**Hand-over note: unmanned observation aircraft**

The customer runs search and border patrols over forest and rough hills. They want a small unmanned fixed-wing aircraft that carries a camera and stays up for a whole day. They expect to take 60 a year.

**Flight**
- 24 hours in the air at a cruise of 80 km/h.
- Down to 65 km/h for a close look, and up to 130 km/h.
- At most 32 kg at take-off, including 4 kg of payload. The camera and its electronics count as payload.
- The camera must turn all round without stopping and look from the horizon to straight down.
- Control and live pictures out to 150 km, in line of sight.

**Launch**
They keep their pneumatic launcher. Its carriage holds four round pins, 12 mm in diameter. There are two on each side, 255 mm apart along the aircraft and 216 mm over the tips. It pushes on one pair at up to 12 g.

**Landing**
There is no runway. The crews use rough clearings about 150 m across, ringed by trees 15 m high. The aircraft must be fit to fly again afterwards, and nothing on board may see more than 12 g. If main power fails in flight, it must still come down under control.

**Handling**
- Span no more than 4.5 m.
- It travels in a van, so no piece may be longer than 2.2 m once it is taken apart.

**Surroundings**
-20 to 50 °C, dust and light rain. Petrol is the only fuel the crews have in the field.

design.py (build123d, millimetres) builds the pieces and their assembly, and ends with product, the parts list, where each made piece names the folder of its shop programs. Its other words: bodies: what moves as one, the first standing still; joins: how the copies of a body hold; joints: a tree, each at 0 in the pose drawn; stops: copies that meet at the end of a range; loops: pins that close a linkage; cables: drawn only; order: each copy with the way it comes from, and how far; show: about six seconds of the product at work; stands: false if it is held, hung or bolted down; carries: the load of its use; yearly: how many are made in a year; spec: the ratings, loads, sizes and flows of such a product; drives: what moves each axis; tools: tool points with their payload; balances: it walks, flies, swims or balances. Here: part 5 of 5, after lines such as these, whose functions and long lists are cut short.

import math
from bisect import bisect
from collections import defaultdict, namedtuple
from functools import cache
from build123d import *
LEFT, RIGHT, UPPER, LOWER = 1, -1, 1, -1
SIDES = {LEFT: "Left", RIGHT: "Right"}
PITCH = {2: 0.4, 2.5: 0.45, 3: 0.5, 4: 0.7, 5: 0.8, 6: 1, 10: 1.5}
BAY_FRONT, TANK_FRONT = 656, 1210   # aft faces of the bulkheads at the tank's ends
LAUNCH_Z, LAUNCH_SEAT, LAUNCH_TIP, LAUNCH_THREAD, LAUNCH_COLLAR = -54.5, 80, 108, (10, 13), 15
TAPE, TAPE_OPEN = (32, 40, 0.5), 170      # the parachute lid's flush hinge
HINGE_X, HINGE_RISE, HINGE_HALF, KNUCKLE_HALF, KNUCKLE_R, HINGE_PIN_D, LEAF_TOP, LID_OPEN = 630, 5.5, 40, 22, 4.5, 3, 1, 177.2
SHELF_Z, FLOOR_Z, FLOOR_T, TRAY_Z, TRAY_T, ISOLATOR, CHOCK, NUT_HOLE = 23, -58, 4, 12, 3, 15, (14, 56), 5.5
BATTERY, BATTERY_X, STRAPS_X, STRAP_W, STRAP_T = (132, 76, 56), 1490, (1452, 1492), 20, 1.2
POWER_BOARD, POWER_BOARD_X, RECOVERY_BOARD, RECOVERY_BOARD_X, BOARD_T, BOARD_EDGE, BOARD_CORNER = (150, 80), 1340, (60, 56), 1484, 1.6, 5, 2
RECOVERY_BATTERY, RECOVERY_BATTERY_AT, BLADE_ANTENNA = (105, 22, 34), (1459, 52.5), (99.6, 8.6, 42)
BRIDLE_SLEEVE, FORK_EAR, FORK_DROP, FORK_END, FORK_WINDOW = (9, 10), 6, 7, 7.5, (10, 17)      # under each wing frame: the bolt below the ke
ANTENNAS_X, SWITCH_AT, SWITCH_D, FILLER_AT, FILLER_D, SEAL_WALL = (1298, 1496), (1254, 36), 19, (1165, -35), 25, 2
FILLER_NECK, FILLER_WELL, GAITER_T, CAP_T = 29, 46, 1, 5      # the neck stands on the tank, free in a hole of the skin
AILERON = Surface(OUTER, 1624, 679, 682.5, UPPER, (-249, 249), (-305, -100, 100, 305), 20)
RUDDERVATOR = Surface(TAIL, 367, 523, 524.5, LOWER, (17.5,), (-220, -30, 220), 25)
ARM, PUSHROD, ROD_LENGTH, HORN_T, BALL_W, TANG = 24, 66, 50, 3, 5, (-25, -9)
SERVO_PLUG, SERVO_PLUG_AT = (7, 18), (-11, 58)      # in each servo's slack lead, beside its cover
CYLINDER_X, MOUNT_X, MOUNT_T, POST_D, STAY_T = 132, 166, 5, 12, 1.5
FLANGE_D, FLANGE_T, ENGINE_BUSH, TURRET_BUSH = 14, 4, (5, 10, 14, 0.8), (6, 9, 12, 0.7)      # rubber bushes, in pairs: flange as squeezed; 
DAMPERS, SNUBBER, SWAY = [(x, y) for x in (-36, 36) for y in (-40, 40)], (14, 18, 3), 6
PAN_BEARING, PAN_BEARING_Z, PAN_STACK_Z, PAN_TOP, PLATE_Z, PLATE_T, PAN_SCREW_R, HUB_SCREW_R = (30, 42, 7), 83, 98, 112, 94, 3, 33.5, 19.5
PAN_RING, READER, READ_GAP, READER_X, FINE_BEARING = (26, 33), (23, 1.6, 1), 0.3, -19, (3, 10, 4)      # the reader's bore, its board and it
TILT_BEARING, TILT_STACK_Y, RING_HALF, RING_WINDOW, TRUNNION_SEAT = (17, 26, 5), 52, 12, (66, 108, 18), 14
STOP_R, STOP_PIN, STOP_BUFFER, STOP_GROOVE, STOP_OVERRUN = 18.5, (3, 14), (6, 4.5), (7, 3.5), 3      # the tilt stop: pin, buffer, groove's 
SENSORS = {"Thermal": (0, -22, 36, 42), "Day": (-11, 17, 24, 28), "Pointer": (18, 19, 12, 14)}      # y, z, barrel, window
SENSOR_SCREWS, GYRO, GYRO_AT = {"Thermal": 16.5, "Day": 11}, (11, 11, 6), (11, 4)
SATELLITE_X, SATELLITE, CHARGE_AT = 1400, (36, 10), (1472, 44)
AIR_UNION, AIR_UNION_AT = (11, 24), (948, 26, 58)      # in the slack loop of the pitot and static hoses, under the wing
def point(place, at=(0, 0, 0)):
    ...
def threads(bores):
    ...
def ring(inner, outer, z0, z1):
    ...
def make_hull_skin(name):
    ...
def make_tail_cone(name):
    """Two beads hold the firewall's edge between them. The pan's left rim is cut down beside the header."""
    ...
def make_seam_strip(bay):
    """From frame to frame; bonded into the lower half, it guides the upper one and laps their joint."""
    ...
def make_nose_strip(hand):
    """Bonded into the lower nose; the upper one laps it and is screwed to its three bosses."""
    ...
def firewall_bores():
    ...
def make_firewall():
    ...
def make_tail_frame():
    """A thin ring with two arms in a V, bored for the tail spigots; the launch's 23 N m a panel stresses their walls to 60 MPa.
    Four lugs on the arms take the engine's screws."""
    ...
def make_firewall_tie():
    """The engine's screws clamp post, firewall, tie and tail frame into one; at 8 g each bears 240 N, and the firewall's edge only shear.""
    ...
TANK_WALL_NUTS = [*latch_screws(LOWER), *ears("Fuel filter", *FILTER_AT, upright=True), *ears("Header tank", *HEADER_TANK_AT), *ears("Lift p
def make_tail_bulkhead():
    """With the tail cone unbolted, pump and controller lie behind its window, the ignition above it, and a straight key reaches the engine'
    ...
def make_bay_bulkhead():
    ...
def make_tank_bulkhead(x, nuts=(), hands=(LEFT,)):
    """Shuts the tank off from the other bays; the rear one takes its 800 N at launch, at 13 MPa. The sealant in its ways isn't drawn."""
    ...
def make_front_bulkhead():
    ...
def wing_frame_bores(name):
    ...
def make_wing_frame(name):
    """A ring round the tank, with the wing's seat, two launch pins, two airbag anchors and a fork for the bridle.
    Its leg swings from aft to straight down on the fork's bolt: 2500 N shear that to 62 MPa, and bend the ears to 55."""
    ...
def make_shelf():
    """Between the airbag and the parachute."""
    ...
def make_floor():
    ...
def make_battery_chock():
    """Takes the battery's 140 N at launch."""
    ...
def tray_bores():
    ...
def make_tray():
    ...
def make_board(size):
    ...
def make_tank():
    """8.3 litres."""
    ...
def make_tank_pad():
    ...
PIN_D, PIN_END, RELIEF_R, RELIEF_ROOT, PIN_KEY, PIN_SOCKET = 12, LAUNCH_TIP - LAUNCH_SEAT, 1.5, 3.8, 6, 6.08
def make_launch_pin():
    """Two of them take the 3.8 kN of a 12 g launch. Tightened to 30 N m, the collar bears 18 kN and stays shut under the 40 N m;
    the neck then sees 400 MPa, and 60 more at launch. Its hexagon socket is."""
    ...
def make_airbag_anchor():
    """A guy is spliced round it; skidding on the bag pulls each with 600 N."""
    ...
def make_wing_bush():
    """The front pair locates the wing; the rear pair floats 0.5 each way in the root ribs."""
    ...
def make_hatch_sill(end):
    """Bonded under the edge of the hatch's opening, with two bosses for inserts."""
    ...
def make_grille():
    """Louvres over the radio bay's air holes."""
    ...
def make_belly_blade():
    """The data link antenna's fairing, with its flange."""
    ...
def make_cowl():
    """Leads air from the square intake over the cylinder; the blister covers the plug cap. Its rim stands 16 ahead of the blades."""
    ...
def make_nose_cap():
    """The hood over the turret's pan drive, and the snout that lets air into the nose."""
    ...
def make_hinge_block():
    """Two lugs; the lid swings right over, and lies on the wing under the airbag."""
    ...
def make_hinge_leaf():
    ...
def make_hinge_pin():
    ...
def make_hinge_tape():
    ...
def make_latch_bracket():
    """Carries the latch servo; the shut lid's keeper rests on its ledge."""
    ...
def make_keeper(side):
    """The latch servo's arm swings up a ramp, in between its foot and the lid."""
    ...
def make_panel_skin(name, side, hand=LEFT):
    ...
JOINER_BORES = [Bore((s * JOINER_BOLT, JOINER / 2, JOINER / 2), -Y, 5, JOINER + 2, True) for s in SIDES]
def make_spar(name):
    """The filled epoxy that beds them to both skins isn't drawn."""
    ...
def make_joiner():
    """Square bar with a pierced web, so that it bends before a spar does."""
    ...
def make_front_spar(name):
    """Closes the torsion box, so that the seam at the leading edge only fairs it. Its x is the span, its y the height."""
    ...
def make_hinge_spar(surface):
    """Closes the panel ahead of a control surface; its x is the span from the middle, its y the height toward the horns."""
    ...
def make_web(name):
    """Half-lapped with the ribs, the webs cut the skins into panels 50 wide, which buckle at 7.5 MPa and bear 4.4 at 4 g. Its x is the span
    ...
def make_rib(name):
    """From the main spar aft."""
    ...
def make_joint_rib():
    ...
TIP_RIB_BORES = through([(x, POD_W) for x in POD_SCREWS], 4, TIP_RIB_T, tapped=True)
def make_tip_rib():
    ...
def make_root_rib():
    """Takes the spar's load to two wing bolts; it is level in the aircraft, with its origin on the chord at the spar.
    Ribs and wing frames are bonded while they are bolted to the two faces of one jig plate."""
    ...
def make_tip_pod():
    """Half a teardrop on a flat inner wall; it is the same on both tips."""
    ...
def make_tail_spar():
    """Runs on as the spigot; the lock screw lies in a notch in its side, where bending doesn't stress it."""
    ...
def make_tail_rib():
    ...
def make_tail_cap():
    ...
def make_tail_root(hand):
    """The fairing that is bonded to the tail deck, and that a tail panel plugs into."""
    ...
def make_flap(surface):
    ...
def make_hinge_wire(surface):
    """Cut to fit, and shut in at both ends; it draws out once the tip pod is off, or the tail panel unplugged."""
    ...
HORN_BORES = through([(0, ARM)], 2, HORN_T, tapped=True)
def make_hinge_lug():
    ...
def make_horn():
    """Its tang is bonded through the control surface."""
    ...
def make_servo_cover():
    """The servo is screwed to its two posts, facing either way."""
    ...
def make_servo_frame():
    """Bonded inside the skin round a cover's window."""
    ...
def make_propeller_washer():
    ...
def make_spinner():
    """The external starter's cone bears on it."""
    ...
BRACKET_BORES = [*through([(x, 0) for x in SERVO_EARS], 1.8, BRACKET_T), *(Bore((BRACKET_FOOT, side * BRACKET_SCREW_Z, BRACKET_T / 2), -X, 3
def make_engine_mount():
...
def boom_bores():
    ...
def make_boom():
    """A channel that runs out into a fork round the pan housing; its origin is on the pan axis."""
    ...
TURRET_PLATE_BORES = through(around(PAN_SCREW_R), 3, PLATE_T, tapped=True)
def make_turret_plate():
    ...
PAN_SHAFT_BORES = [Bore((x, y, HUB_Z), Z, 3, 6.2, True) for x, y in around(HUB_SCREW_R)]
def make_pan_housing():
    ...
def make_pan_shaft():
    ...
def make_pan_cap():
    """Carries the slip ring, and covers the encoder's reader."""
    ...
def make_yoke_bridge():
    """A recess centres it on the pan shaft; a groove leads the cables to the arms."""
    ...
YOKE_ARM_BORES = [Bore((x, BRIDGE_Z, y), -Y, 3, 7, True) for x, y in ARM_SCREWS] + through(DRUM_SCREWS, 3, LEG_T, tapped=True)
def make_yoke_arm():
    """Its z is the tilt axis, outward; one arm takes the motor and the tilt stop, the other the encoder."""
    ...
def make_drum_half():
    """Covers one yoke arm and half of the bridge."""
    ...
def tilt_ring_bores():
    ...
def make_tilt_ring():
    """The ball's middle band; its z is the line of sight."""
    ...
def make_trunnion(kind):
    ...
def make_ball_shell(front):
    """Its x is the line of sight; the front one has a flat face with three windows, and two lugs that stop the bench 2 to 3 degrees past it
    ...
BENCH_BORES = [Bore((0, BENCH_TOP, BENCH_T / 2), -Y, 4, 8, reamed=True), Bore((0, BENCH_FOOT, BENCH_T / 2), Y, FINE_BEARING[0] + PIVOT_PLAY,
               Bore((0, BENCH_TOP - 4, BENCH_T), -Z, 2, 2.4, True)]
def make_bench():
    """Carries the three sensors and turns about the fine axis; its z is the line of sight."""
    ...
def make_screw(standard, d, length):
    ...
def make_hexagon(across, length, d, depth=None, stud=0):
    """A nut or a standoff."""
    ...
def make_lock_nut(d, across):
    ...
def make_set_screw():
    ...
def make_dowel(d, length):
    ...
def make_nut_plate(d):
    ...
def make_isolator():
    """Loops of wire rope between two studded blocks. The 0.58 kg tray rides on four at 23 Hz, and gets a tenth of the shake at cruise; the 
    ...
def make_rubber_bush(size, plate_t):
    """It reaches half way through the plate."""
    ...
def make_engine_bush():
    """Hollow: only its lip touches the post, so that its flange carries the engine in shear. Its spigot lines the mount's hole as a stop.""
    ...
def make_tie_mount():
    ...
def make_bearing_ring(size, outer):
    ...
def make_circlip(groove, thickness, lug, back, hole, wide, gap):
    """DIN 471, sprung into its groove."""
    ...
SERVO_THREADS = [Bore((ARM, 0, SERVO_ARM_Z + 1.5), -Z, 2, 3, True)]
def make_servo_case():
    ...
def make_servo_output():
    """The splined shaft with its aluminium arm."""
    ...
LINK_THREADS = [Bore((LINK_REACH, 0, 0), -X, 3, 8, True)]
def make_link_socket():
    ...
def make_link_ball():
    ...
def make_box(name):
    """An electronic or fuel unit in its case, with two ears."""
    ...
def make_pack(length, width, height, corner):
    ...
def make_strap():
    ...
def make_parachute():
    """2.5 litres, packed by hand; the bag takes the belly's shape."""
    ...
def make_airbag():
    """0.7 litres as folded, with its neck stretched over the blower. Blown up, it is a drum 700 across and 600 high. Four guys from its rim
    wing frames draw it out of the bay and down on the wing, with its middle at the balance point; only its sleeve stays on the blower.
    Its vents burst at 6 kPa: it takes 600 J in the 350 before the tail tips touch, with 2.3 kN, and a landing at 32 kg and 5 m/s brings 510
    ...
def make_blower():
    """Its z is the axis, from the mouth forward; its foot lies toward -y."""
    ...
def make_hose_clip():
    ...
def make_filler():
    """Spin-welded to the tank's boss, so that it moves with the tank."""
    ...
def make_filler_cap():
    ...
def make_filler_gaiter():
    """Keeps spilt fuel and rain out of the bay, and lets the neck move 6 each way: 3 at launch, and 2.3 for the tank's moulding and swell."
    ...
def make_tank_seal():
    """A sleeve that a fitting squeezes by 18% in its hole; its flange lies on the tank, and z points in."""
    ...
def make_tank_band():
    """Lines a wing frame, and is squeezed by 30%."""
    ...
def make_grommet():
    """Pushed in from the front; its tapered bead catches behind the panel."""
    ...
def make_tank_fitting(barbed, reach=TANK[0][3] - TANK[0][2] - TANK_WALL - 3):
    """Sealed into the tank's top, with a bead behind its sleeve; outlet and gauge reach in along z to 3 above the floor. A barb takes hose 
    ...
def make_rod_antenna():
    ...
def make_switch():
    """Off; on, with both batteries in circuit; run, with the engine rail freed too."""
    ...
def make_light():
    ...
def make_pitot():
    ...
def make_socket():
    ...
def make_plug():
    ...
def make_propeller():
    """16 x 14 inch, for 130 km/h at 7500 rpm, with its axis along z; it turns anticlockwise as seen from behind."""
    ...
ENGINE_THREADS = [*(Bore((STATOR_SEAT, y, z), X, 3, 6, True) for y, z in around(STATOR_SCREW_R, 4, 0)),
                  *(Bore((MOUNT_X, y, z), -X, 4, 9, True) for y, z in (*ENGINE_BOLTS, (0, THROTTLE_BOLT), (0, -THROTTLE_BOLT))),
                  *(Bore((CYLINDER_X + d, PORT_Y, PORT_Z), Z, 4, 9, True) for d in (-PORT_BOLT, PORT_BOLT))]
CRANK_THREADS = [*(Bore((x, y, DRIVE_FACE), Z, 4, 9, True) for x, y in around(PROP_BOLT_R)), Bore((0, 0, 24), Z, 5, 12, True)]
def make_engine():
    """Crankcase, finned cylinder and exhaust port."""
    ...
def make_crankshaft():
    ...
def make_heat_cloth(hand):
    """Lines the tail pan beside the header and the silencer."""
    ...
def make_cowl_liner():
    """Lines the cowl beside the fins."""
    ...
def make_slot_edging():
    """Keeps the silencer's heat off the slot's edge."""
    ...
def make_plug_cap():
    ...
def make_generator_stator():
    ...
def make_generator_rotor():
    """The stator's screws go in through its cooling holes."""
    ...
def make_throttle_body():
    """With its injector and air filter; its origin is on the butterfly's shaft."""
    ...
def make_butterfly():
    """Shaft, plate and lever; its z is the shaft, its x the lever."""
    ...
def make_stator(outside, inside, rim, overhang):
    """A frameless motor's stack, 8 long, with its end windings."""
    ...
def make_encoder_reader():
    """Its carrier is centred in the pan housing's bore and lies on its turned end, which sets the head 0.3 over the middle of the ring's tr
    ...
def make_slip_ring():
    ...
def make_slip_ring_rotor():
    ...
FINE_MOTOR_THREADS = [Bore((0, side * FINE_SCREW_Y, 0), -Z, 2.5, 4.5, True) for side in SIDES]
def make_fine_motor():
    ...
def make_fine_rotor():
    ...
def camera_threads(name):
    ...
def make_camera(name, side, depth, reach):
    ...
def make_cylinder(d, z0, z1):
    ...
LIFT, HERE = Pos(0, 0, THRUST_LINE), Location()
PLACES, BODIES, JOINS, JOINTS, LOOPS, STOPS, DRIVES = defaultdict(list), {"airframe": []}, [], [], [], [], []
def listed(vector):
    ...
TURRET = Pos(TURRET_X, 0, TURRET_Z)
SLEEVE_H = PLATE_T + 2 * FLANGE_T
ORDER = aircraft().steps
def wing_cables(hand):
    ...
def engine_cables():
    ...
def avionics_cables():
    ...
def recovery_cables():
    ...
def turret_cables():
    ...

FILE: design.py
# Bus, 25 V, 9 A at its peak: the generator's three phases, rectified and stepped down on the power board (125 W, for a load of 85 W).
#   Each phase has a 5 A fuse and the bridge a 70 V suppressor. Above 57 V (8900 rpm), or if the bus passes 28 V, a 100 V switch parts bridge and converter.
#   The battery backs it through one pole of the master switch, a 15 A fuse and four diodes, and takes no current from it but
#   through its charger: 250 mA up to 24.5 V, and none while its thermistor is too cold or hot.
#   The bus feeds both radios, the gimbal controller and the recovery board's charger, each through its own fuse.
#   The gimbal controller drives the pan motor and reads its encoder directly, and reaches tilt motor, tilt encoder,
#   fine motor, the bench's rate gyro, cameras and pointer through the slip ring. Their video goes to the encoder and on to the main radio.
# Left and right servo rails, 12 V, 5 A each, from two converters: two aileron servos, one tail servo (1.2 A each at
#   their peak) and one light a side, by the wing and tail cables, which also carry the autopilot's CAN bus.
# Engine rail, 12 V, 3 A, by the engine cable: the engine controller, which drives throttle servo, injector, both pumps and
#   ignition module and reads the crank and head sensors. The master switch's third pole and the recovery board each shut it off.
# Avionics rail, 5 V, 3 A: autopilot (with satellite antenna, fuel level sensor, and pitot and static hoses) and video encoder.
# Recovery rail, 11 V, 5 A, from its own battery (40 mA on watch, made good by a 70 mA charger), the master switch's second pole and a 7 A fuse:
#   the recovery board, which drives both latch servos and the blower through the bay cable and the junction block.
#   It takes its command by CAN, and by a wire of its own from the autopilot.
# On each board two plugs are alike only where pin-out and volts are the same, so that no lead fits where it would do harm.
# On the ground both packs are charged and balanced at the socket under the hatch.
# Fuel, in hose 5 x 3: dip tube at mid-tank, lift pump, header tank, filter, dry-break coupling, pump, injector. The lift pump gives five times
#   what the engine burns, and the surplus carries any air from the header's top back to the tank: the header primes itself, and after a climb
# Wing, tail panels, tail cone and flight servos part at plugs. Cables are sleeved where they pass a frame and tied every 150 mm, hoses are
#   clipped on their barbs; sleeves, ties and clips aren't drawn
# The three antenna leads lie in loops, so that the hatch lifts 180 and their plugs can be undone; the air data hoses' loop lets the wing lift 120.
CABLES = [*wing_cables(LEFT), *wing_cables(RIGHT), *engine_cables(), *avionics_cables(), *recovery_cables(), *turret_cables()]


# ---------------------------------------------------------------- Product

PC, PET, PA12, PLYWOOD, STAINLESS = "PC", "PET", "PA12", "plywood", "stainless steel 304"
ALLOY, STRONG_ALLOY, SHEET = "aluminium 6061-T6", "aluminium 7075-T6", "aluminium 6061-T6"
GREY, BLACK, NYLON, BLACK_PLASTIC = "#d9dbde paint", "black paint", "white plastic", "black plastic"
WOOD, METAL, ANODISED, STEEL = "plywood", "aluminium", "black anodised aluminium", "stainless steel"


def made(folder, material, finish, **words):
    return {"folder": folder, "material": material, "finish": finish, **words}


def bought(name, finish, grams, **words):
    return {"bought": name, "finish": finish, "grams": grams, **words}


def male(d, z0, z1, pitch=None):
    return {"male": True, "d": d, "pitch": pitch or PITCH[d], "from": [0, 0, z0], "to": [0, 0, z1]}


def female(d, z0, z1, pitch=None):
    return {**male(d, z0, z1, pitch), "male": False}


def copies(name, shape):
    return [place * shape for place in PLACES[name]]


if __name__ == "__main__":
    assembly = Compound(children=[
        *copies("Upper shell", make_hull_skin("upper shell")),  # Upper shell
        *copies("Lower shell", make_hull_skin("lower shell")),  # Lower shell
        *copies("Tail deck", make_tail_cone("tail deck")),  # Tail deck
        *copies("Tail pan", make_tail_cone("tail pan")),  # Tail pan
        *copies("Upper nose", make_hull_skin("upper nose")),  # Upper nose
        *copies("Lower nose", make_hull_skin("lower nose")),  # Lower nose
        *copies("Hatch", make_hull_skin("hatch")),  # Hatch
        *copies("Airbag lid", make_hull_skin("airbag lid")),  # Airbag lid
        *copies("Parachute lid", make_hull_skin("parachute lid")),  # Parachute lid
        *copies("Firewall", make_firewall()),  # Firewall
        *copies("Tail frame", make_tail_frame()),  # Tail frame
        *copies("Firewall tie", make_firewall_tie()),  # Firewall tie
        *copies("Tail bulkhead", make_tail_bulkhead()),  # Tail bulkhead
        *copies("Bay bulkhead", make_bay_bulkhead()),  # Bay bulkhead
        *copies("Rear tank bulkhead", make_tank_bulkhead(BAY_FRONT, TANK_WALL_NUTS, SIDES)),  # Rear tank bulkhead
        *copies("Front tank bulkhead", make_tank_bulkhead(TANK_FRONT)),  # Front tank bulkhead
        *copies("Front bulkhead", make_front_bulkhead()),  # Front bulkhead
        *copies("Rear wing frame", make_wing_frame("Rear")),  # Rear wing frame
        *copies("Front wing frame", make_wing_frame("Front")),  # Front wing frame
        *copies("Shelf", make_shelf()),  # Shelf
        *copies("Floor", make_floor()),  # Floor
        *copies("Battery chock", make_battery_chock()),  # Battery chock
        *copies("Tray", make_tray()),  # Tray
        *copies("Power board", make_board(POWER_BOARD)),  # Power board
        *copies("Recovery board", make_board(RECOVERY_BOARD)),  # Recovery board
        *copies("Tank", make_tank()),  # Tank
        *copies("Tank pad", make_tank_pad()),  # Tank pad
        *copies("Launch pin", make_launch_pin()),  # Launch pin
        *copies("Wing bush", make_wing_bush()),  # Wing bush
        *copies("Airbag anchor", make_airbag_anchor()),  # Airbag anchor
        *copies("Rear hatch sill", make_hatch_sill("Rear")),  # Rear hatch sill
        *copies("Front hatch sill", make_hatch_sill("Front")),  # Front hatch sill
        *copies("Grille", make_grille()),  # Grille
        *copies("Belly blade", make_belly_blade()),  # Belly blade
        *copies("Cowl", make_cowl()),  # Cowl
        *copies("Nose cap", make_nose_cap()),  # Nose cap
        *copies("Left nose strip", make_nose_strip(LEFT)),  # Left nose strip
        *copies("Right nose strip", make_nose_strip(RIGHT)),  # Right nose strip
        *copies("Airbag hinge block", make_hinge_block()),  # Airbag hinge block
        *copies("Airbag hinge leaf", make_hinge_leaf()),  # Airbag hinge leaf
        *copies("Airbag keeper", make_keeper(UPPER)),  # Airbag keeper
        *copies("Parachute keeper", make_keeper(LOWER)),  # Parachute keeper
        *copies("Hinge pin", make_hinge_pin()),  # Hinge pin
        *copies("Latch bracket", make_latch_bracket()),  # Latch bracket
        *copies("Centre upper skin", make_panel_skin("centre", UPPER)),  # Centre upper skin
        *copies("Centre lower skin", make_panel_skin("centre", LOWER)),  # Centre lower skin
        *copies("Left wing upper skin", make_panel_skin("outer", UPPER, LEFT)),  # Left wing upper skin
        *copies("Left wing lower skin", make_panel_skin("outer", LOWER, LEFT)),  # Left wing lower skin
        *copies("Left tail inner skin", make_panel_skin("tail", UPPER, LEFT)),  # Left tail inner skin
        *copies("Left tail outer skin", make_panel_skin("tail", LOWER, LEFT)),  # Left tail outer skin
        *copies("Left tail root", make_tail_root(LEFT)),  # Left tail root
        *copies("Right wing upper skin", make_panel_skin("outer", UPPER, RIGHT)),  # Right wing upper skin
        *copies("Right wing lower skin", make_panel_skin("outer", LOWER, RIGHT)),  # Right wing lower skin
        *copies("Right tail inner skin", make_panel_skin("tail", UPPER, RIGHT)),  # Right tail inner skin
        *copies("Right tail outer skin", make_panel_skin("tail", LOWER, RIGHT)),  # Right tail outer skin
        *copies("Right tail root", make_tail_root(RIGHT)),  # Right tail root
        *copies("Centre spar", make_spar("centre")),  # Centre spar
        *copies("Centre front spar", make_front_spar("centre")),  # Centre front spar
        *copies("Outer spar", make_spar("outer")),  # Outer spar
        *copies("Outer front spar", make_front_spar("outer")),  # Outer front spar
        *copies("Joiner", make_joiner()),  # Joiner
        *copies("Inner rib", make_rib("Inner rib")),  # Inner rib
        *copies("Middle rib", make_rib("Middle rib")),  # Middle rib
        *copies("Outer rib", make_rib("Outer rib")),  # Outer rib
        *copies("Closing rib", make_rib("Closing rib")),  # Closing rib
        *copies("Aileron rib", make_rib("Aileron rib")),  # Aileron rib
        *copies("Centre web", make_web("Centre web")),  # Centre web
        *copies("Centre rear web", make_web("Centre rear web")),  # Centre rear web
        *copies("Outer web", make_web("Outer web")),  # Outer web
        *copies("Outer rear web", make_web("Outer rear web")),  # Outer rear web
        *copies("Aileron web", make_web("Aileron web")),  # Aileron web
        *copies("Joint rib", make_joint_rib()),  # Joint rib
        *copies("Tip rib", make_tip_rib()),  # Tip rib
        *copies("Root rib", make_root_rib()),  # Root rib
        *copies("Tip pod", make_tip_pod()),  # Tip pod
        *copies("Tail spar", make_tail_spar()),  # Tail spar
        *copies("Tail rib", make_tail_rib()),  # Tail rib
        *copies("Tail cap", make_tail_cap()),  # Tail cap
        *copies("Aileron", make_flap(AILERON)),  # Aileron
        *copies("Aileron hinge spar", make_hinge_spar(AILERON)),  # Aileron hinge spar
        *copies("Aileron hinge wire", make_hinge_wire(AILERON)),  # Aileron hinge wire
        *copies("Ruddervator", make_flap(RUDDERVATOR)),  # Ruddervator
        *copies("Ruddervator hinge spar", make_hinge_spar(RUDDERVATOR)),  # Ruddervator hinge spar
        *copies("Ruddervator hinge wire", make_hinge_wire(RUDDERVATOR)),  # Ruddervator hinge wire
        *copies("Hinge lug", make_hinge_lug()),  # Hinge lug
        *copies("Horn", make_horn()),  # Horn
        *copies("Servo cover", make_servo_cover()),  # Servo cover
        *copies("Servo frame", make_servo_frame()),  # Servo frame
        *copies("Propeller washer", make_propeller_washer()),  # Propeller washer
        *copies("Spinner", make_spinner()),  # Spinner
        *copies("Engine mount", make_engine_mount()),  # Engine mount
        *copies("Engine post", make_engine_post()),  # Engine post
        *copies("Throttle bracket", make_throttle_bracket()),  # Throttle bracket
        *copies("Header", make_header()),  # Header
        *copies("Exhaust flange", make_exhaust_flange()),  # Exhaust flange
        *copies("Silencer can", make_silencer_can()),  # Silencer can
        *copies("Silencer end", make_silencer_end(False)),  # Silencer end
        *copies("Silencer outlet end", make_silencer_end(True)),  # Silencer outlet end
        *copies("Silencer stay", make_silencer_stay()),  # Silencer stay
        *copies("Tailpipe", make_tailpipe()),  # Tailpipe
        *copies("Heat shield", make_heat_shield()),  # Heat shield
        *copies("Nose frame", make_nose_frame()),  # Nose frame
        *copies("Trim weight", make_trim_weight()),  # Trim weight
        *copies("Boom", make_boom()),  # Boom
        *copies("Turret plate", make_turret_plate()),  # Turret plate
        *copies("Pan housing", make_pan_housing()),  # Pan housing
        *copies("Pan shaft", make_pan_shaft()),  # Pan shaft
        *copies("Pan cap", make_pan_cap()),  # Pan cap
        *copies("Yoke bridge", make_yoke_bridge()),  # Yoke bridge
        *copies("Yoke arm", make_yoke_arm()),  # Yoke arm
        *copies("Drum half", make_drum_half()),  # Drum half
        *copies("Tilt ring", make_tilt_ring()),  # Tilt ring
        *copies("Motor trunnion", make_trunnion("motor")),  # Motor trunnion
        *copies("Idle trunnion", make_trunnion("idle")),  # Idle trunnion
        *copies("Front ball shell", make_ball_shell(True)),  # Front ball shell
        *copies("Rear ball shell", make_ball_shell(False)),  # Rear ball shell
        *copies("Bench", make_bench()),  # Bench
        *copies("Engine", make_engine()),  # Engine
        *copies("Crankshaft", make_crankshaft()),  # Crankshaft
        *copies("Heat cloth", make_heat_cloth(LEFT)),  # Heat cloth
        *copies("Right heat cloth", make_heat_cloth(RIGHT)),  # Right heat cloth
        *copies("Cowl liner", make_cowl_liner()),  # Cowl liner
        *copies("Slot edging", make_slot_edging()),  # Slot edging
        *copies("Engine bay seam strip", make_seam_strip("Engine")),  # Engine bay seam strip
        *copies("Pump bay seam strip", make_seam_strip("Pump")),  # Pump bay seam strip
        *copies("Ignition bay seam strip", make_seam_strip("Ignition")),  # Ignition bay seam strip
        *copies("Recovery bay seam strip", make_seam_strip("Recovery")),  # Recovery bay seam strip
        *copies("Rear tank bay seam strip", make_seam_strip("Rear tank")),  # Rear tank bay seam strip
        *copies("Middle tank bay seam strip", make_seam_strip("Middle tank")),  # Middle tank bay seam strip
        *copies("Front tank bay seam strip", make_seam_strip("Front tank")),  # Front tank bay seam strip
        *copies("Avionics bay seam strip", make_seam_strip("Avionics")),  # Avionics bay seam strip
        *copies("Plug cap", make_plug_cap()),  # Plug cap
        *copies("Throttle body", make_throttle_body()),  # Throttle body
        *copies("Butterfly", make_butterfly()),  # Butterfly
        *copies("Generator stator", make_generator_stator()),  # Generator stator
        *copies("Generator rotor", make_generator_rotor()),  # Generator rotor
        *copies("Propeller", make_propeller()),  # Propeller
        *copies("Servo", make_servo_case()),  # Servo
        *copies("Servo output", make_servo_output()),  # Servo output
        *copies("Ball link", make_link_socket()),  # Ball link
        *copies("Link ball", make_link_ball()),  # Link ball
        *copies("Pushrod", make_cylinder(3, -ROD_LENGTH, 0)),  # Pushrod
        *copies("Autopilot", make_box("Autopilot")),  # Autopilot
        *copies("Main radio", make_box("Main radio")),  # Main radio
        *copies("Backup radio", make_box("Backup radio")),  # Backup radio
        *copies("Video encoder", make_box("Video encoder")),  # Video encoder
        *copies("Engine controller", make_box("Engine controller")),  # Engine controller
        *copies("Fuel pump", make_box("Fuel pump")),  # Fuel pump
        *copies("Ignition module", make_box("Ignition module")),  # Ignition module
        *copies("Fuel filter", make_box("Fuel filter")),  # Fuel filter
        *copies("Header tank", make_box("Header tank")),  # Header tank
        *copies("Lift pump", make_box("Lift pump")),  # Lift pump
        *copies("Junction block", make_box("Junction block")),  # Junction block
        *copies("Gimbal controller", make_box("Gimbal controller")),  # Gimbal controller
        *copies("Battery", make_pack(*BATTERY, 3)),  # Battery
        *copies("Recovery battery", make_pack(*RECOVERY_BATTERY, 2)),  # Recovery battery
        *copies("Battery strap", make_strap()),  # Battery strap
        *copies("Hinge tape", make_hinge_tape()),  # Hinge tape
        *copies("Parachute", make_parachute()),  # Parachute
        *copies("Airbag", make_airbag()),  # Airbag
        *copies("Blower", make_blower()),  # Blower
        *copies("Hose clip", make_hose_clip()),  # Hose clip
        *copies("Bridle sleeve", ring(6.2, BRIDLE_SLEEVE[0], 0, BRIDLE_SLEEVE[1])),  # Bridle sleeve
        *copies("Filler", make_filler()),  # Filler
        *copies("Filler cap", make_filler_cap()),  # Filler cap
        *copies("Filler gaiter", make_filler_gaiter()),  # Filler gaiter
        *copies("Gaiter clip", ring(FILLER_NECK + 1.2, FILLER_NECK + 2.2, 0, 6)),  # Gaiter clip
        *copies("Fuel outlet", make_tank_fitting(True)),  # Fuel outlet
        *copies("Fuel return", make_tank_fitting(True, 14)),  # Fuel return
        *copies("Fuel level sensor", make_tank_fitting(False)),  # Fuel level sensor
        *copies("Tank seal", make_tank_seal()),  # Tank seal
        *copies("Tank band", make_tank_band()),  # Tank band
        *copies("Fuel socket", make_socket()),  # Fuel socket
        *copies("Fuel plug", make_plug()),  # Fuel plug
        *copies("Grommet", make_grommet()),  # Grommet
        *copies("Tie mount", make_tie_mount()),  # Tie mount
        *copies("Rod antenna", make_rod_antenna()),  # Rod antenna
        *copies("Blade antenna", make_pack(*BLADE_ANTENNA, 3)),  # Blade antenna
        *copies("Satellite antenna", make_cylinder(SATELLITE[0], 0, SATELLITE[1])),  # Satellite antenna
        *copies("Master switch", make_switch()),  # Master switch
        *copies("Red light", make_light()),  # Red light
        *copies("Green light", make_light()),  # Green light
        *copies("Pitot probe", make_pitot()),  # Pitot probe
        *copies("Socket", make_socket()),  # Socket
        *copies("Plug", make_plug()),  # Plug
        *copies("Root plug", make_cylinder(9, -13, 13)),  # Root plug
        *copies("Air data union", make_cylinder(AIR_UNION[0], -AIR_UNION[1] / 2, AIR_UNION[1] / 2)),  # Air data union
        *copies("Servo plug", make_cylinder(SERVO_PLUG[0], -SERVO_PLUG[1] / 2, SERVO_PLUG[1] / 2)),  # Servo plug
        *copies("Charge socket", make_socket()),  # Charge socket
        *copies("Pan motor stator", make_stator(50, 35.5, 1.6, 4)),  # Pan motor stator
        *copies("Pan motor rotor", ring(26, 34.5, 0, 8)),  # Pan motor rotor
        *copies("Tilt motor stator", make_stator(40, 26, 1.5, 3.6)),  # Tilt motor stator
        *copies("Tilt motor rotor", ring(17, 25, 0, 8)),  # Tilt motor rotor
        *copies("Fine motor", make_fine_motor()),  # Fine motor
        *copies("Fine motor rotor", make_fine_rotor()),  # Fine motor rotor
        *copies("Pan encoder ring", ring(*PAN_RING, 0, PAN_TOP - READER[2] - READ_GAP - PAN_STACK_Z - 8)),  # Pan encoder ring
        *copies("Encoder reader", make_encoder_reader()),  # Encoder reader
        *copies("Tilt encoder", ring(25, 40, 0, 3)),  # Tilt encoder
        *copies("Tilt encoder ring", ring(17, 24, -2, 1)),  # Tilt encoder ring
        *copies("Slip ring", make_slip_ring()),  # Slip ring
        *copies("Slip ring rotor", make_slip_ring_rotor()),  # Slip ring rotor
        *copies("Drive bush", ring(4.6, 16.4, 0, 4.5)),  # Drive bush
        *copies("Thermal camera", make_camera("Thermal", 40, 32, 40)),  # Thermal camera
        *copies("Day camera", make_camera("Day", 28, 40, 42)),  # Day camera
        *copies("Pointer", make_cylinder(12, -20, 36)),  # Pointer
        *copies("Rate gyro", make_pack(*GYRO, 1)),  # Rate gyro
        *copies("Thermal window", make_cylinder(SENSORS["Thermal"][3], 0, 2)),  # Thermal window
        *copies("Day window", make_cylinder(SENSORS["Day"][3], 0, 2)),  # Day window
        *copies("Pointer window", make_cylinder(SENSORS["Pointer"][3], 0, 2)),  # Pointer window
        *copies("Pan bearing outer ring", make_bearing_ring(PAN_BEARING, True)),  # Pan bearing outer ring
        *copies("Pan bearing inner ring", make_bearing_ring(PAN_BEARING, False)),  # Pan bearing inner ring
        *copies("Tilt bearing outer ring", make_bearing_ring(TILT_BEARING, True)),  # Tilt bearing outer ring
        *copies("Tilt bearing inner ring", make_bearing_ring(TILT_BEARING, False)),  # Tilt bearing inner ring
        *copies("Fine bearing outer ring", make_bearing_ring(FINE_BEARING, True)),  # Fine bearing outer ring
        *copies("Fine bearing inner ring", make_bearing_ring(FINE_BEARING, False)),  # Fine bearing inner ring
        *copies("Circlip 30", make_circlip(28.6, 1.5, 5, 3.5, 2, 4, 4.2)),  # Circlip 30
        *copies("Circlip 17", make_circlip(16.2, 1, 3.8, 2.3, 1.7, 3.4, 3.3)),  # Circlip 17
        *copies("Isolator", make_isolator()),  # Isolator
        *copies("Engine bush", make_engine_bush()),  # Engine bush
        *copies("Bush washer", ring(3.2, POST_D, 0, 1)),  # Bush washer
        *copies("Bush screw, thread lock", make_screw("ISO4762", 3, 8)),  # Bush screw, thread lock

        *copies("Turret bush", make_rubber_bush(TURRET_BUSH, PLATE_T)),  # Turret bush
        *copies("Turret snubber", ring(*SNUBBER[:2], 0, SNUBBER[2])),  # Turret snubber
        *copies("Tilt stop buffer", ring(STOP_PIN[0] - 0.1, STOP_BUFFER[0], 0, STOP_BUFFER[1])),  # Tilt stop buffer
        *copies("Turret sleeve", ring(4.3, TURRET_BUSH[0], 0, SLEEVE_H)),  # Turret sleeve
        *copies("Snubber washer", ring(4.3, SNUBBER[1], 0, 1)),  # Snubber washer
        *copies("Standoff M4x50", make_hexagon(7, 50, 4, 12)),  # Standoff M4x50
        *copies("Standoff M3x10", make_hexagon(5.5, 10, 3)),  # Standoff M3x10
        *copies("Standoff M3x6", make_hexagon(5.5, 6, 3, 5, 6)),  # Standoff M3x6
        *copies("Nut plate M3", make_nut_plate(3)),  # Nut plate M3
        *copies("Nut plate M5", make_nut_plate(5)),  # Nut plate M5
        *copies("Panel nut M6", make_hexagon(8, 2, 6)),  # Panel nut M6
        *copies("Panel nut M19", make_hexagon(22, 3, SWITCH_D)),  # Panel nut M19
        *copies("Insert M3", ring(3, 4, -4, 0)),  # Insert M3
        *copies("Thin nut M3", make_hexagon(5.5, 1.5, 3)),  # Thin nut M3
        *copies("Lock nut M3", make_lock_nut(3, 5.5)),  # Lock nut M3
        *copies("Lock nut M4", make_lock_nut(4, 7)),  # Lock nut M4
        *copies("Lock nut M6", make_lock_nut(6, 10)),  # Lock nut M6
        *copies("Large washer M4", ring(4.3, 12, 0, 1)),  # Large washer M4
        *copies("Washer M5", ring(5.3, 10, 0, 1)),  # Washer M5
        *copies("Set screw M2x3", make_set_screw()),  # Set screw M2x3
        *copies("Dowel 3x14", make_dowel(3, 14)),  # Dowel 3x14
        *copies("Dowel 6x14", make_dowel(6, 14)),  # Dowel 6x14
        *copies("Dowel 6x24", make_dowel(6, 24)),  # Dowel 6x24
        *copies("Rear wing bolt", make_screw("ISO4762", 6, 30)),  # Rear wing bolt
        *copies("Front wing bolt", make_screw("ISO4762", 6, 40)),  # Front wing bolt
        *copies("Bridle bolt", make_screw("ISO4762", 6, 30)),  # Bridle bolt
        *copies("Screw M2x6", make_screw("ISO4762", 2, 6)),  # Screw M2x6
        *copies("Screw M2x8", make_screw("ISO4762", 2, 8)),  # Screw M2x8
        *copies("Screw M2x12", make_screw("ISO4762", 2, 12)),  # Screw M2x12
        *copies("Screw M2.5x12", make_screw("ISO4762", 2.5, 12)),  # Screw M2.5x12
        *copies("Screw M3x6", make_screw("ISO4762", 3, 6)),  # Screw M3x6
        *copies("Screw M3x8", make_screw("ISO4762", 3, 8)),  # Screw M3x8
        *copies("Screw M3x10", make_screw("ISO4762", 3, 10)),  # Screw M3x10
        *copies("Screw M3x12", make_screw("ISO4762", 3, 12)),  # Screw M3x12
        *copies("Screw M3x14", make_screw("ISO4762", 3, 14)),  # Screw M3x14
        *copies("Screw M3x20", make_screw("ISO4762", 3, 20)),  # Screw M3x20
        *copies("Screw M4x8", make_screw("ISO4762", 4, 8)),  # Screw M4x8
        *copies("Screw M4x10", make_screw("ISO4762", 4, 10)),  # Screw M4x10
        *copies("Screw M4x12", make_screw("ISO4762", 4, 12)),  # Screw M4x12
        *copies("Screw M4x14", make_screw("ISO4762", 4, 14)),  # Screw M4x14
        *copies("Screw M4x16", make_screw("ISO4762", 4, 16)),  # Screw M4x16
        *copies("Screw M4x35", make_screw("ISO4762", 4, 35)),  # Screw M4x35
        *copies("Screw M5x20", make_screw("ISO4762", 5, 20)),  # Screw M5x20
        *copies("Screw M5x25", make_screw("ISO4762", 5, 25)),  # Screw M5x25
        *copies("Screw M5x100", make_screw("ISO4762", 5, 100)),  # Screw M5x100
        *copies("Button screw M3x6", make_screw("ISO7380", 3, 6)),  # Button screw M3x6
        *copies("Button screw M3x8", make_screw("ISO7380", 3, 8)),  # Button screw M3x8
        *copies("Button screw M3x10", make_screw("ISO7380", 3, 10)),  # Button screw M3x10
        *copies("Button screw M3x12", make_screw("ISO7380", 3, 12)),  # Button screw M3x12
        *copies("Button screw M4x12", make_screw("ISO7380", 4, 12)),  # Button screw M4x12
        *copies("Button screw M4x16", make_screw("ISO7380", 4, 16)),  # Button screw M4x16
        *copies("Button screw M5x20", make_screw("ISO7380", 5, 20)),  # Button screw M5x20
        *copies("Tapping screw 2.2x6.5", make_screw("TAPPING", 2.2, 6.5)),  # Tapping screw 2.2x6.5
    ])

product = {
    "name": "Fixed-wing observation aircraft",
    "yearly": 60,
    "pieces": {
        "Upper shell": made("upper_shell", PET, GREY),
        "Lower shell": made("lower_shell", PET, GREY),
        "Tail deck": made("tail_deck", PA12, GREY),
        "Tail pan": made("tail_pan", PA12, GREY),
        "Upper nose": made("upper_nose", PC, GREY),
        "Lower nose": made("lower_nose", PC, GREY),
        "Hatch": made("hatch", PC, GREY),
        "Airbag lid": made("airbag_lid", PET, GREY),
        "Parachute lid": made("parachute_lid", PET, GREY),
        "Firewall": made("firewall", SHEET, METAL, threads=threads(firewall_bores())),
        "Tail frame": made("tail_frame", ALLOY, METAL),
        "Firewall tie": made("firewall_tie", ALLOY, METAL),
        "Tail bulkhead": made("tail_bulkhead", PLYWOOD, WOOD),
        "Bay bulkhead": made("bay_bulkhead", PLYWOOD, WOOD),
        "Rear tank bulkhead": made("rear_tank_bulkhead", PLYWOOD, WOOD),
        "Front tank bulkhead": made("front_tank_bulkhead", PLYWOOD, WOOD),
        "Front bulkhead": made("front_bulkhead", PLYWOOD, WOOD),
        "Rear wing frame": made("rear_wing_frame", STRONG_ALLOY, METAL, threads=threads(wing_frame_bores("Rear"))),
        "Front wing frame": made("front_wing_frame", STRONG_ALLOY, METAL, threads=threads(wing_frame_bores("Front"))),
        "Shelf": made("shelf", PLYWOOD, WOOD),
        "Floor": made("floor", PLYWOOD, WOOD),
        "Battery chock": made("battery_chock", PLYWOOD, WOOD),
        "Tray": made("tray", SHEET, METAL, threads=threads(tray_bores())),
        "Power board": made("power_board", "FR4", "green plastic"),
        "Recovery board": made("recovery_board", "FR4", "green plastic"),
        "Tank": made("tank", "HDPE", "white plastic"),
        "Tank pad": made("tank_pad", "foam", "black rubber"),
        "Launch pin": made("launch_pin", "alloy steel 42CrMo4", "zinc steel", threads=[male(LAUNCH_THREAD[0], -LAUNCH_THREAD[1], -2 * RELIEF_R)]),
        "Wing bush": made("wing_bush", STAINLESS, STEEL),
        "Airbag anchor": made("airbag_anchor", ALLOY, METAL),
        "Rear hatch sill": made("rear_hatch_sill", PA12, NYLON),
        "Front hatch sill": made("front_hatch_sill", PA12, NYLON),
        "Grille": made("grille", PA12, BLACK),
        "Belly blade": made("belly_blade", PA12, GREY),
        "Cowl": made("cowl", PA12, GREY, inside=BLACK),
        "Nose cap": made("nose_cap", PA12, GREY),
        "Left nose strip": made("left_nose_strip", PA12, NYLON),
        "Right nose strip": made("right_nose_strip", PA12, NYLON),
        "Airbag hinge block": made("airbag_hinge_block", PA12, BLACK),
        "Airbag hinge leaf": made("airbag_hinge_leaf", PA12, GREY),
        "Airbag keeper": made("airbag_keeper", PA12, NYLON),
        "Parachute keeper": made("parachute_keeper", PA12, NYLON),
        "Hinge pin": made("hinge_pin", "stainless steel 304", STEEL),
        "Latch bracket": made("latch_bracket", PA12, NYLON),
        "Centre upper skin": made("centre_upper_skin", PC, GREY),
        "Centre lower skin": made("centre_lower_skin", PC, GREY),
        "Left wing upper skin": made("left_wing_upper_skin", PC, GREY),
        "Left wing lower skin": made("left_wing_lower_skin", PC, GREY),
        "Left tail inner skin": made("left_tail_inner_skin", PC, GREY),
        "Left tail outer skin": made("left_tail_outer_skin", PC, GREY),
        "Left tail root": made("left_tail_root", PA12, GREY),
        "Right wing upper skin": made("right_wing_upper_skin", PC, GREY),
        "Right wing lower skin": made("right_wing_lower_skin", PC, GREY),
        "Right tail inner skin": made("right_tail_inner_skin", PC, GREY),
        "Right tail outer skin": made("right_tail_outer_skin", PC, GREY),
        "Right tail root": made("right_tail_root", PA12, GREY),
        "Centre spar": made("centre_spar", STRONG_ALLOY, METAL),
        "Centre front spar": made("centre_front_spar", PLYWOOD, WOOD),
        "Outer spar": made("outer_spar", STRONG_ALLOY, METAL),
        "Outer front spar": made("outer_front_spar", PLYWOOD, WOOD),
        "Joiner": made("joiner", STRONG_ALLOY, METAL, threads=threads(JOINER_BORES)),
        "Inner rib": made("inner_rib", PLYWOOD, WOOD),
        "Middle rib": made("middle_rib", PLYWOOD, WOOD),
        "Outer rib": made("outer_rib", PLYWOOD, WOOD),
        "Closing rib": made("closing_rib", PLYWOOD, WOOD),
        "Aileron rib": made("aileron_rib", PLYWOOD, WOOD),
        "Centre web": made("centre_web", PLYWOOD, WOOD),
        "Centre rear web": made("centre_rear_web", PLYWOOD, WOOD),
        "Outer web": made("outer_web", PLYWOOD, WOOD),
        "Outer rear web": made("outer_rear_web", PLYWOOD, WOOD),
        "Aileron web": made("aileron_web", PLYWOOD, WOOD),
        "Joint rib": made("joint_rib", PLYWOOD, WOOD),
        "Tip rib": made("tip_rib", SHEET, METAL, threads=threads(TIP_RIB_BORES)),
        "Root rib": made("root_rib", ALLOY, METAL),
        "Tip pod": made("tip_pod", PA12, BLACK),
        "Tail spar": made("tail_spar", STRONG_ALLOY, METAL),
        "Tail rib": made("tail_rib", PLYWOOD, WOOD),
        "Tail cap": made("tail_cap", PA12, GREY),
        "Aileron": made("aileron", PC, GREY),
        "Aileron hinge spar": made("aileron_hinge_spar", PLYWOOD, WOOD),
        "Aileron hinge wire": made("aileron_hinge_wire", "stainless steel 304", STEEL),
        "Ruddervator": made("ruddervator", PC, GREY),
        "Ruddervator hinge spar": made("ruddervator_hinge_spar", PLYWOOD, WOOD),
        "Ruddervator hinge wire": made("ruddervator_hinge_wire", "stainless steel 304", STEEL),
        "Hinge lug": made("hinge_lug", SHEET, METAL),
        "Horn": made("horn", SHEET, ANODISED, threads=threads(HORN_BORES)),
        "Servo cover": made("servo_cover", PA12, GREY),
        "Servo frame": made("servo_frame", PA12, NYLON),
        "Propeller washer": made("propeller_washer", ALLOY, METAL),
        "Spinner": made("spinner", ALLOY, METAL),
        "Engine mount": made("engine_mount", SHEET, METAL),
        "Engine post": made("engine_post", ALLOY, METAL, threads=threads(POST_BORES)),
        "Throttle bracket": made("throttle_bracket", SHEET, METAL, threads=threads(BRACKET_BORES)),
        "Header": made("header", "stainless steel 304", STEEL),
        "Exhaust flange": made("exhaust_flange", "stainless steel 304", STEEL),
        "Silencer can": made("silencer_can", "stainless steel 304", STEEL),
        "Silencer end": made("silencer_end", "stainless steel 304", STEEL),
        "Silencer outlet end": made("silencer_outlet_end", "stainless steel 304", STEEL),
        "Silencer stay": made("silencer_stay", "stainless steel 304", STEEL),
        "Tailpipe": made("tailpipe", "stainless steel 304", STEEL),
        "Heat shield": made("heat_shield", "stainless steel 304", STEEL),
        "Nose frame": made("nose_frame", ALLOY, METAL, threads=threads(nose_frame_bores())),
        "Trim weight": made("trim_weight", "mild steel S235", "zinc steel"),
        "Boom": made("boom", ALLOY, METAL, threads=threads(boom_bores())),
        "Turret plate": made("turret_plate", SHEET, METAL, threads=threads(TURRET_PLATE_BORES)),
        "Pan housing": made("pan_housing", ALLOY, METAL),
        "Pan shaft": made("pan_shaft", ALLOY, METAL, threads=threads(PAN_SHAFT_BORES)),
        "Pan cap": made("pan_cap", PA12, NYLON),
        "Yoke bridge": made("yoke_bridge", ALLOY, METAL),
        "Yoke arm": made("yoke_arm", ALLOY, METAL, threads=threads(YOKE_ARM_BORES)),
        "Drum half": made("drum_half", PA12, GREY),
        "Tilt ring": made("tilt_ring", ALLOY, GREY, threads=threads(tilt_ring_bores())),
        "Motor trunnion": made("motor_trunnion", STRONG_ALLOY, METAL),
        "Idle trunnion": made("idle_trunnion", STRONG_ALLOY, METAL),
        "Front ball shell": made("front_ball_shell", PA12, GREY),
        "Rear ball shell": made("rear_ball_shell", PA12, GREY),
        "Bench": made("bench", ALLOY, METAL, threads=threads(BENCH_BORES)),
        "Engine": bought("two-stroke petrol motor 28 cc with fuel injection, 2 kW at 7500 rpm", "dark grey paint", 1040, threads=threads(ENGINE_THREADS)),
        "Crankshaft": bought("two-stroke petrol motor 28 cc with fuel injection, 2 kW at 7500 rpm", STEEL, 140, threads=threads(CRANK_THREADS)),
        "Heat cloth": bought("aluminised glass cloth heat shield 0.6 thick, self-adhesive, cut 132 x 59", METAL, 4, material="glass", flexible=True),
        "Right heat cloth": bought("aluminised glass cloth heat shield 0.6 thick, self-adhesive, cut 132 x 59, right hand", METAL, 4, material="glass", flexible=True),
        "Cowl liner": bought("aluminised glass cloth heat shield 0.6 thick, self-adhesive, cut 58 x 52", METAL, 2, material="glass", flexible=True),
        "Slot edging": bought("silicone strip 8 x 4, self-adhesive, 350 long", "black rubber", 13, material="silicone"),
        "Engine bay seam strip": bought("glass-epoxy strip 20 x 0.5, cut 71 long", "#c9cfa8 plastic", 1.3, material="FR4", flexible=True),
        "Pump bay seam strip": bought("glass-epoxy strip 20 x 0.5, cut 59 long", "#c9cfa8 plastic", 1.1, material="FR4", flexible=True),
        "Ignition bay seam strip": bought("glass-epoxy strip 20 x 0.5, cut 41 long", "#c9cfa8 plastic", 0.8, material="FR4", flexible=True),
        "Recovery bay seam strip": bought("glass-epoxy strip 20 x 0.5, cut 268 long", "#c9cfa8 plastic", 5.0, material="FR4", flexible=True),
        "Rear tank bay seam strip": bought("glass-epoxy strip 20 x 0.5, cut 108 long", "#c9cfa8 plastic", 2.0, material="FR4", flexible=True),
        "Middle tank bay seam strip": bought("glass-epoxy strip 20 x 0.5, cut 238 long", "#c9cfa8 plastic", 4.4, material="FR4", flexible=True),
        "Front tank bay seam strip": bought("glass-epoxy strip 20 x 0.5, cut 165 long", "#c9cfa8 plastic", 3.1, material="FR4", flexible=True),
        "Avionics bay seam strip": bought("glass-epoxy strip 20 x 0.5, cut 356 long", "#c9cfa8 plastic", 6.6, material="FR4", flexible=True),
        "Plug cap": bought("shielded spark plug cap", "black rubber", 22),
        "Throttle body": bought("throttle body 14 mm with injector, return spring and air filter", METAL, 110),
        "Butterfly": bought("throttle body 14 mm with injector, return spring and air filter", STEEL, 7),
        "Generator stator": bought("brushless generator 200 W, 48 V rectified off load at 7500 rpm", "copper", 230),
        "Generator rotor": bought("brushless generator 200 W, 48 V rectified off load at 7500 rpm", "dark grey paint", 190),
        "Propeller": bought("carbon pusher propeller 16 x 14 inch", BLACK_PLASTIC, 70),
        "Servo": bought("brushless digital servo 15 mm, 12 V, 0.8 N m, 2.4 N m peak, 300 deg/s", ANODISED, 36),
        "Servo output": bought("brushless digital servo 15 mm, 12 V, 0.8 N m, 2.4 N m peak, 300 deg/s", METAL, 4, threads=threads(SERVO_THREADS)),
        "Ball link": bought("ball link M3, ball bored 2", METAL, 1, threads=threads(LINK_THREADS)),
        "Link ball": bought("ball link M3, ball bored 2", STEEL, 0.7),
        "Pushrod": {"bought": "ROD M3x50"},
        "Autopilot": bought("autopilot with inertial unit, compass, air data and satellite receiver, 5 V 4 W", ANODISED, 110),
        "Main radio": bought("data link radio 25 V 10 W", ANODISED, 130),
        "Backup radio": bought("backup link radio 25 V 4 W", ANODISED, 65),
        "Video encoder": bought("video encoder 5 V 3 W", ANODISED, 55),
        "Engine controller": bought("engine controller 12 V 3 W", ANODISED, 60),
        "Fuel pump": bought("fuel pump 12 V 6 W with 3 bar regulator and pressure sensor", ANODISED, 95),
        "Ignition module": bought("ignition module 12 V 5 W", ANODISED, 70),
        "Fuel filter": bought("fuel filter 10 micron", ANODISED, 18),
        "Header tank": bought("header tank 80 ml with inlet, bottom outlet and top overflow", ANODISED, 45),
        "Lift pump": bought("self-priming diaphragm fuel pump 12 V 2 W, 100 ml/min, runs dry", ANODISED, 32),
        "Junction block": bought("junction block, 4 plugs", ANODISED, 15),
        "Gimbal controller": bought("payload electronics unit: three-axis gimbal controller with motor drivers, and video tracker and recorder, 25 V 3 A", ANODISED, 620),
        "Battery": bought("lithium pack 6S 22.2 V 9 Ah with protection, balancer and thermistor", "blue plastic", 1160),
        "Recovery battery": bought("lithium pack 3S 11.1 V 2.2 Ah with protection, balancer and thermistor", "blue plastic", 175),
        "Battery strap": bought("webbing strap 20 mm, hook and loop", "black fabric", 6, material="fabric", flexible=True),
        "Hinge tape": bought("aramid hinge tape 40 x 0.5, 32 long", "#d9dbde fabric", 0.6, material="fabric", flexible=True),
        "Parachute": bought("parachute 4.2 m in its bag, with sprung pilot chute", "orange fabric", 1100, material="fabric"),
        "Airbag": bought("airbag of coated nylon, 700 across x 600, folded, with burst vents 6 kPa, four guys, a 36 mm neck and check valve", "grey fabric", 300, material="fabric"),
        "Blower": bought("ducted blower 12 V 30 W", BLACK_PLASTIC, 55),
        "Hose clip": bought("worm drive hose clip DIN 3017 25-40 x 8", STEEL, 12, material=STAINLESS),
        "Bridle sleeve": bought("stainless spacer sleeve 9 x 6.2 x 10", STEEL, 2.6, material=STAINLESS),
        "Filler": bought("spin-weld HDPE filler neck 25 mm with sealed, vented cap and roll-over valve", GREY, 14, material="HDPE"),
        "Filler cap": bought("spin-weld HDPE filler neck 25 mm with sealed, vented cap and roll-over valve", GREY, 8),
        "Filler gaiter": bought("NBR rolling gaiter 29 x 46, flanged", "#d9dbde rubber", 4, material="rubber NBR"),
        "Gaiter clip": bought("stainless low-profile band clamp 30 x 6 x 0.5", STEEL, 2.3, material=STAINLESS),
        "Fuel outlet": bought("tank outlet with dip tube 108 long, strainer and 3 mm hose barb", "brass", 25),
        "Fuel return": bought("tank return elbow with 3 mm hose barb", "brass", 12),
        "Fuel level sensor": bought("capacitive fuel level sensor 5 V, 108 long", METAL, 20),
        "Tank seal": bought("NBR flanged tank sleeve 10 x 14 x 6", "black rubber", 0.6, material="rubber NBR"),
        "Tank band": bought("closed-cell foam tape 15 x 3, self-adhesive, 480 long", "black rubber", 3, material="foam"),
        "Fuel socket": bought("blind-mate dry-break fuel coupling 12 mm, socket with 3 mm barb", METAL, 7),
        "Fuel plug": bought("blind-mate dry-break fuel coupling 12 mm, plug with 3 mm barb", METAL, 7),
        "Grommet": bought("push-in FKM grommet for a 12 mm hole, 12 x 8, 3 mm panel", "black rubber", 1, material="rubber FKM", flexible=True),
        "Tie mount": bought("cable tie mount 10 x 10 with M3 thread", BLACK_PLASTIC, 0.8, threads=[female(3, 0, 5)]),
        "Rod antenna": bought("rod antenna 50 ohm with bulkhead connector", "dark grey plastic", 14, threads=[male(6, -12, 0, 0.75)]),
        "Blade antenna": bought("blade antenna element 50 ohm, potted", BLACK_PLASTIC, 25),
        "Satellite antenna": bought("active satellite navigation antenna 36 x 10 with ground plane, 5 V", BLACK_PLASTIC, 22),
        "Master switch": bought("sealed key switch 19 mm, three poles, three positions, 28 V DC 15 A", BLACK_PLASTIC, 30, threads=[male(SWITCH_D, -9, 0, 1)]),
        "Red light": bought("navigation light, red LED 12 V 1 W", "red plastic", 4),
        "Green light": bought("navigation light, green LED 12 V 1 W", "green plastic", 4),
        "Pitot probe": bought("pitot-static probe", ANODISED, 12),
        "Socket": bought("blind-mate socket 12 mm, 8 poles 5 A", BLACK_PLASTIC, 6),
        "Plug": bought("blind-mate plug 12 mm, 8 poles 5 A", BLACK_PLASTIC, 6),
        "Root plug": bought("locking in-line plug and socket, 4 poles 5 A", BLACK_PLASTIC, 4),
        "Air data union": bought("twin quick coupling for hose 3 x 1.6", BLACK_PLASTIC, 3),
        "Servo plug": bought("locking in-line plug and socket, 4 poles 3 A", BLACK_PLASTIC, 2),
        "Charge socket": bought("charge socket 12 mm for two packs, 6 poles 5 A", BLACK_PLASTIC, 6),
        "Pan motor stator": bought("frameless torque motor 50 x 8, bore 26, 0.25 N m", "copper", 75),
        "Pan motor rotor": bought("frameless torque motor 50 x 8, bore 26, 0.25 N m", STEEL, 25),
        "Tilt motor stator": bought("frameless torque motor 40 x 8, bore 17, 0.1 N m", "copper", 55),
        "Tilt motor rotor": bought("frameless torque motor 40 x 8, bore 17, 0.1 N m", STEEL, 17),
        "Fine motor": bought("pancake gimbal motor 28 x 13 with encoder, 25 V, 0.04 N m", ANODISED, 24, threads=threads(FINE_MOTOR_THREADS)),
        "Fine motor rotor": bought("pancake gimbal motor 28 x 13 with encoder, 25 V, 0.04 N m", ANODISED, 16),
        "Pan encoder ring": bought("magnetic encoder ring 26 x 33 on a steel hub, 4.7 high", BLACK_PLASTIC, 10),
        "Encoder reader": bought("magnetic encoder reader on a 50 mm carrier, 5 V, 17 bit, gap 0.1 to 0.6", "green plastic", 8),
        "Tilt encoder": bought("hollow magnetic encoder 40 x 17, 5 V, 17 bit", "green plastic", 5),
        "Tilt encoder ring": bought("hollow magnetic encoder 40 x 17, 5 V, 17 bit", BLACK_PLASTIC, 4),
        "Slip ring": bought("capsule slip ring 12.5 mm, 18 ways 2 A", BLACK_PLASTIC, 9),
        "Slip ring rotor": bought("capsule slip ring 12.5 mm, 18 ways 2 A", BLACK_PLASTIC, 3),
        "Drive bush": bought("rubber bush 16 x 5 x 4.5", "black rubber", 1, material="rubber"),
        "Thermal camera": bought("uncooled infrared camera core with 35 mm lens, 25 V 2 W", ANODISED, 150, threads=threads(camera_threads("Thermal"))),
        "Day camera": bought("zoom day camera block, 25 V 3 W", ANODISED, 110, threads=threads(camera_threads("Day"))),
        "Pointer": bought("infrared pointer module, 0.5 W", ANODISED, 18),
        "Rate gyro": bought("three-axis rate gyro module 11 x 11 x 6, 5 V", BLACK_PLASTIC, 2),
        "Thermal window": bought("germanium window 42 x 2", "#151a24 plastic", 15, material="glass"),
        "Day window": bought("glass window 28 x 2", "#151a24 plastic", 3, material="glass"),
        "Pointer window": bought("glass window 14 x 2", "#151a24 plastic", 1, material="glass"),
        "Pan bearing outer ring": bought("thin section bearing 30 x 42 x 7, four-point", STEEL, 15),
        "Pan bearing inner ring": bought("thin section bearing 30 x 42 x 7, four-point", STEEL, 10),
        "Tilt bearing outer ring": {"bought": "BEARING 6803"},
        "Tilt bearing inner ring": {"bought": "BEARING 6803"},
        "Fine bearing outer ring": {"bought": "BEARING 623"},
        "Fine bearing inner ring": {"bought": "BEARING 623"},
        "Circlip 30": bought("shaft circlip DIN 471 30 x 1.5, groove 28.6 x 1.6", "blackened spring steel", 3.2, material="spring steel"),
        "Circlip 17": bought("shaft circlip DIN 471 17 x 1, groove 16.2 x 1.1", "blackened spring steel", 0.8, material="spring steel"),
        "Isolator": bought("compact wire rope isolator 15 high, 3 N/mm, two M4 studs 10 mm", STEEL, 7, material=STAINLESS, threads=[male(4, -10, 0), male(4, ISOLATOR, ISOLATOR + 10)]),
        "Engine bush": bought("hollow silicone anti-vibration bush 45 Shore A, 44 N/mm axial, 10 N/mm in shear, for a 5 mm pin, spigot 10, flange 14 x 4.8", "black rubber", 0.7, material="silicone"),
        "Bush washer": bought("stainless penny washer 3.2 x 12 x 1", STEEL, 0.8, material=STAINLESS),
        "Bush screw, thread lock": {"bought": "ISO4762 M3x8"},
        "Turret bush": bought("silicone gel bush 5 N/mm, bore 6, spigot 9, flange 12 x 4.7", "blue rubber", 0.7, material="silicone"),
        "Turret snubber": bought("NBR ring 18 x 14 x 3, 70 Shore A", "black rubber", 0.4, material="rubber NBR"),
        "Tilt stop buffer": bought("NBR sleeve 6 x 2.9 x 4.5, 70 Shore A", "black rubber", 0.1, material="rubber NBR"),
        "Turret sleeve": bought("stainless spacer sleeve 6 x 4.3 x 11", STEEL, 1.2),
        "Snubber washer": bought("stainless penny washer 4.3 x 18 x 1", STEEL, 1.9, material=STAINLESS),
        "Standoff M4x50": bought("aluminium hexagon standoff M4 x 50, 7 across flats", METAL, 5, threads=[female(4, 0, 12), female(4, 50, 38)]),
        "Standoff M3x10": bought("hexagon standoff M3 x 10, 5.5 across flats, brass", "brass", 1.7, threads=[female(3, 0, 10)]),
        "Standoff M3x6": bought("brass board pillar M3, 6 high, with a 6 mm stud", "brass", 1.3, threads=[female(3, 6, 1), male(3, -6, 0)]),
        "Nut plate M3": bought("bonded nut plate M3", STEEL, 0.9, threads=[female(3, 0, 4.5)]),
        "Nut plate M5": bought("bonded nut plate M5", STEEL, 3.5, threads=[female(5, 0, 6.5)]),
        "Panel nut M6": bought("thin panel nut M6x0.75, hexagon 8, 2 thick, brass", "brass", 0.5, threads=[female(6, 0, 2, 0.75)]),
        "Panel nut M19": bought("thin panel nut M19x1, hexagon 22, 3 thick, brass", "brass", 3.4, threads=[female(SWITCH_D, 0, 3, 1)]),
        "Insert M3": {"bought": "INSERT M3x4"},
        "Thin nut M3": {"bought": "ISO4035 M3"},
        "Lock nut M3": {"bought": "ISO10511 M3"},
        "Lock nut M4": {"bought": "ISO10511 M4"},
        "Lock nut M6": {"bought": "ISO7040 M6"},
        "Large washer M4": bought("large or penny washer ISO7093 M4, 12 x 1, zinc steel", "zinc steel", 0.8),
        "Washer M5": {"bought": "ISO7089 M5"},
        "Set screw M2x3": {"bought": "ISO4026 M2x3"},
        "Dowel 3x14": {"bought": "ISO2338 3x14"},
        "Dowel 6x14": {"bought": "ISO2338 6x14"},
        "Dowel 6x24": {"bought": "ISO2338 6x24"},
        "Rear wing bolt": {"bought": "ISO4762 M6x30"},
        "Front wing bolt": {"bought": "ISO4762 M6x40", "finish": "blackened steel"},
        "Bridle bolt": {"bought": "ISO4762 M6x30"},
        "Screw M2x6": {"bought": "ISO4762 M2x6"},
        "Screw M2x8": {"bought": "ISO4762 M2x8"},
        "Screw M2x12": {"bought": "ISO4762 M2x12"},
        "Screw M2.5x12": {"bought": "ISO4762 M2.5x12"},
        "Screw M3x6": {"bought": "ISO4762 M3x6"},
        "Screw M3x8": {"bought": "ISO4762 M3x8"},
        "Screw M3x10": {"bought": "ISO4762 M3x10"},
        "Screw M3x12": {"bought": "ISO4762 M3x12"},
        "Screw M3x14": {"bought": "ISO4762 M3x14"},
        "Screw M3x20": {"bought": "ISO4762 M3x20"},
        "Screw M4x8": {"bought": "ISO4762 M4x8"},
        "Screw M4x10": {"bought": "ISO4762 M4x10"},
        "Screw M4x12": {"bought": "ISO4762 M4x12"},
        "Screw M4x14": {"bought": "ISO4762 M4x14"},
        "Screw M4x16": {"bought": "ISO4762 M4x16"},
        "Screw M4x35": {"bought": "ISO4762 M4x35"},
        "Screw M5x20": {"bought": "ISO4762 M5x20"},
        "Screw M5x25": {"bought": "ISO4762 M5x25"},
        "Screw M5x100": {"bought": "ISO4762 M5x100"},
        "Button screw M3x6": {"bought": "ISO7380 M3x6"},
        "Button screw M3x8": {"bought": "ISO7380 M3x8"},
        "Button screw M3x10": {"bought": "ISO7380 M3x10"},
        "Button screw M3x12": {"bought": "ISO7380 M3x12"},
        "Button screw M4x12": {"bought": "ISO7380 M4x12"},
        "Button screw M4x16": {"bought": "ISO7380 M4x16"},
        "Button screw M5x20": {"bought": "ISO7380 M5x20"},
        "Tapping screw 2.2x6.5": {"bought": "TAPPING 2.2x6.5"},
    },
    # Screws in metal threads get thread locker, and the silencer's are wire-locked
    # The bays are vented and drained, not sealed; the boards' lacquer isn't drawn
    "bodies": BODIES, "joins": JOINS, "joints": JOINTS, "loops": LOOPS, "stops": STOPS, "drives": DRIVES, "cables": CABLES, "order": ORDER,
    "tools": [{"on": "Boom-1", "at": listed(point(LIFT * TURRET)), "payload_kg": 4}],
    "carries": [{"on": ["Tank-1"], "newtons": 65}],      # a full tank
    # The balance point lies at 31% of the mean chord when dry, and at 30% with a full tank. The turret and its controller are 2.1 of the 4 kg of payload;
    # 0.5 more goes to the turret in place of the trim weights, and the rest under the wing, at the balance point
    "balances": True, "stands": False,      # it flies, and has no undercarriage
    "spec": {"size": [1900, 4000, None], "grams": 22200, "volts": 25,
             "loads": [{"on": "Launch pin-1", "newtons": 1900, "way": [1, 0, 0]},      # 12 g on two pins
                       {"on": "Bridle bolt-1", "newtons": 2500, "way": [-1, 0, 0]}, {"on": "Bridle bolt-2", "newtons": 2500, "way": [0, 0, -1]},      # 8 g on one leg as the parachute opens
                       {"on": "Airbag anchor-1", "newtons": 600, "way": [-1, 0, 1]}],
             "hot": {"Engine-1": 180, "Exhaust flange-1": 220, "Header-1": 450, "Silencer can-1": 350}},      # estimates; the engine's port cools the flange
    "show": [
        {"move": {"propeller": 720, "throttle": 80, "left aileron": 20, "right aileron": -20, "left ruddervator": 25, "right ruddervator": 25, "pan": -90, "tilt": -40}, "seconds": 1.5, "steady": True},
        {"move": {"propeller": 1800, "left aileron": -20, "right aileron": 20, "right ruddervator": -25, "pan": 90, "tilt": 20, "fine": 4}, "seconds": 1.5, "steady": True},
        {"move": {"propeller": 2520, "throttle": 0, "left aileron": 0, "right aileron": 0, "left ruddervator": 0, "right ruddervator": 0, "pan": 0, "tilt": 70, "fine": 0}, "seconds": 1.5},
        {"move": {"parachute latch": 90, "airbag latch": 90}, "seconds": 0.5},
        {"move": {"parachute lid": TAPE_OPEN, "airbag lid": LID_OPEN}, "seconds": 1}],
}
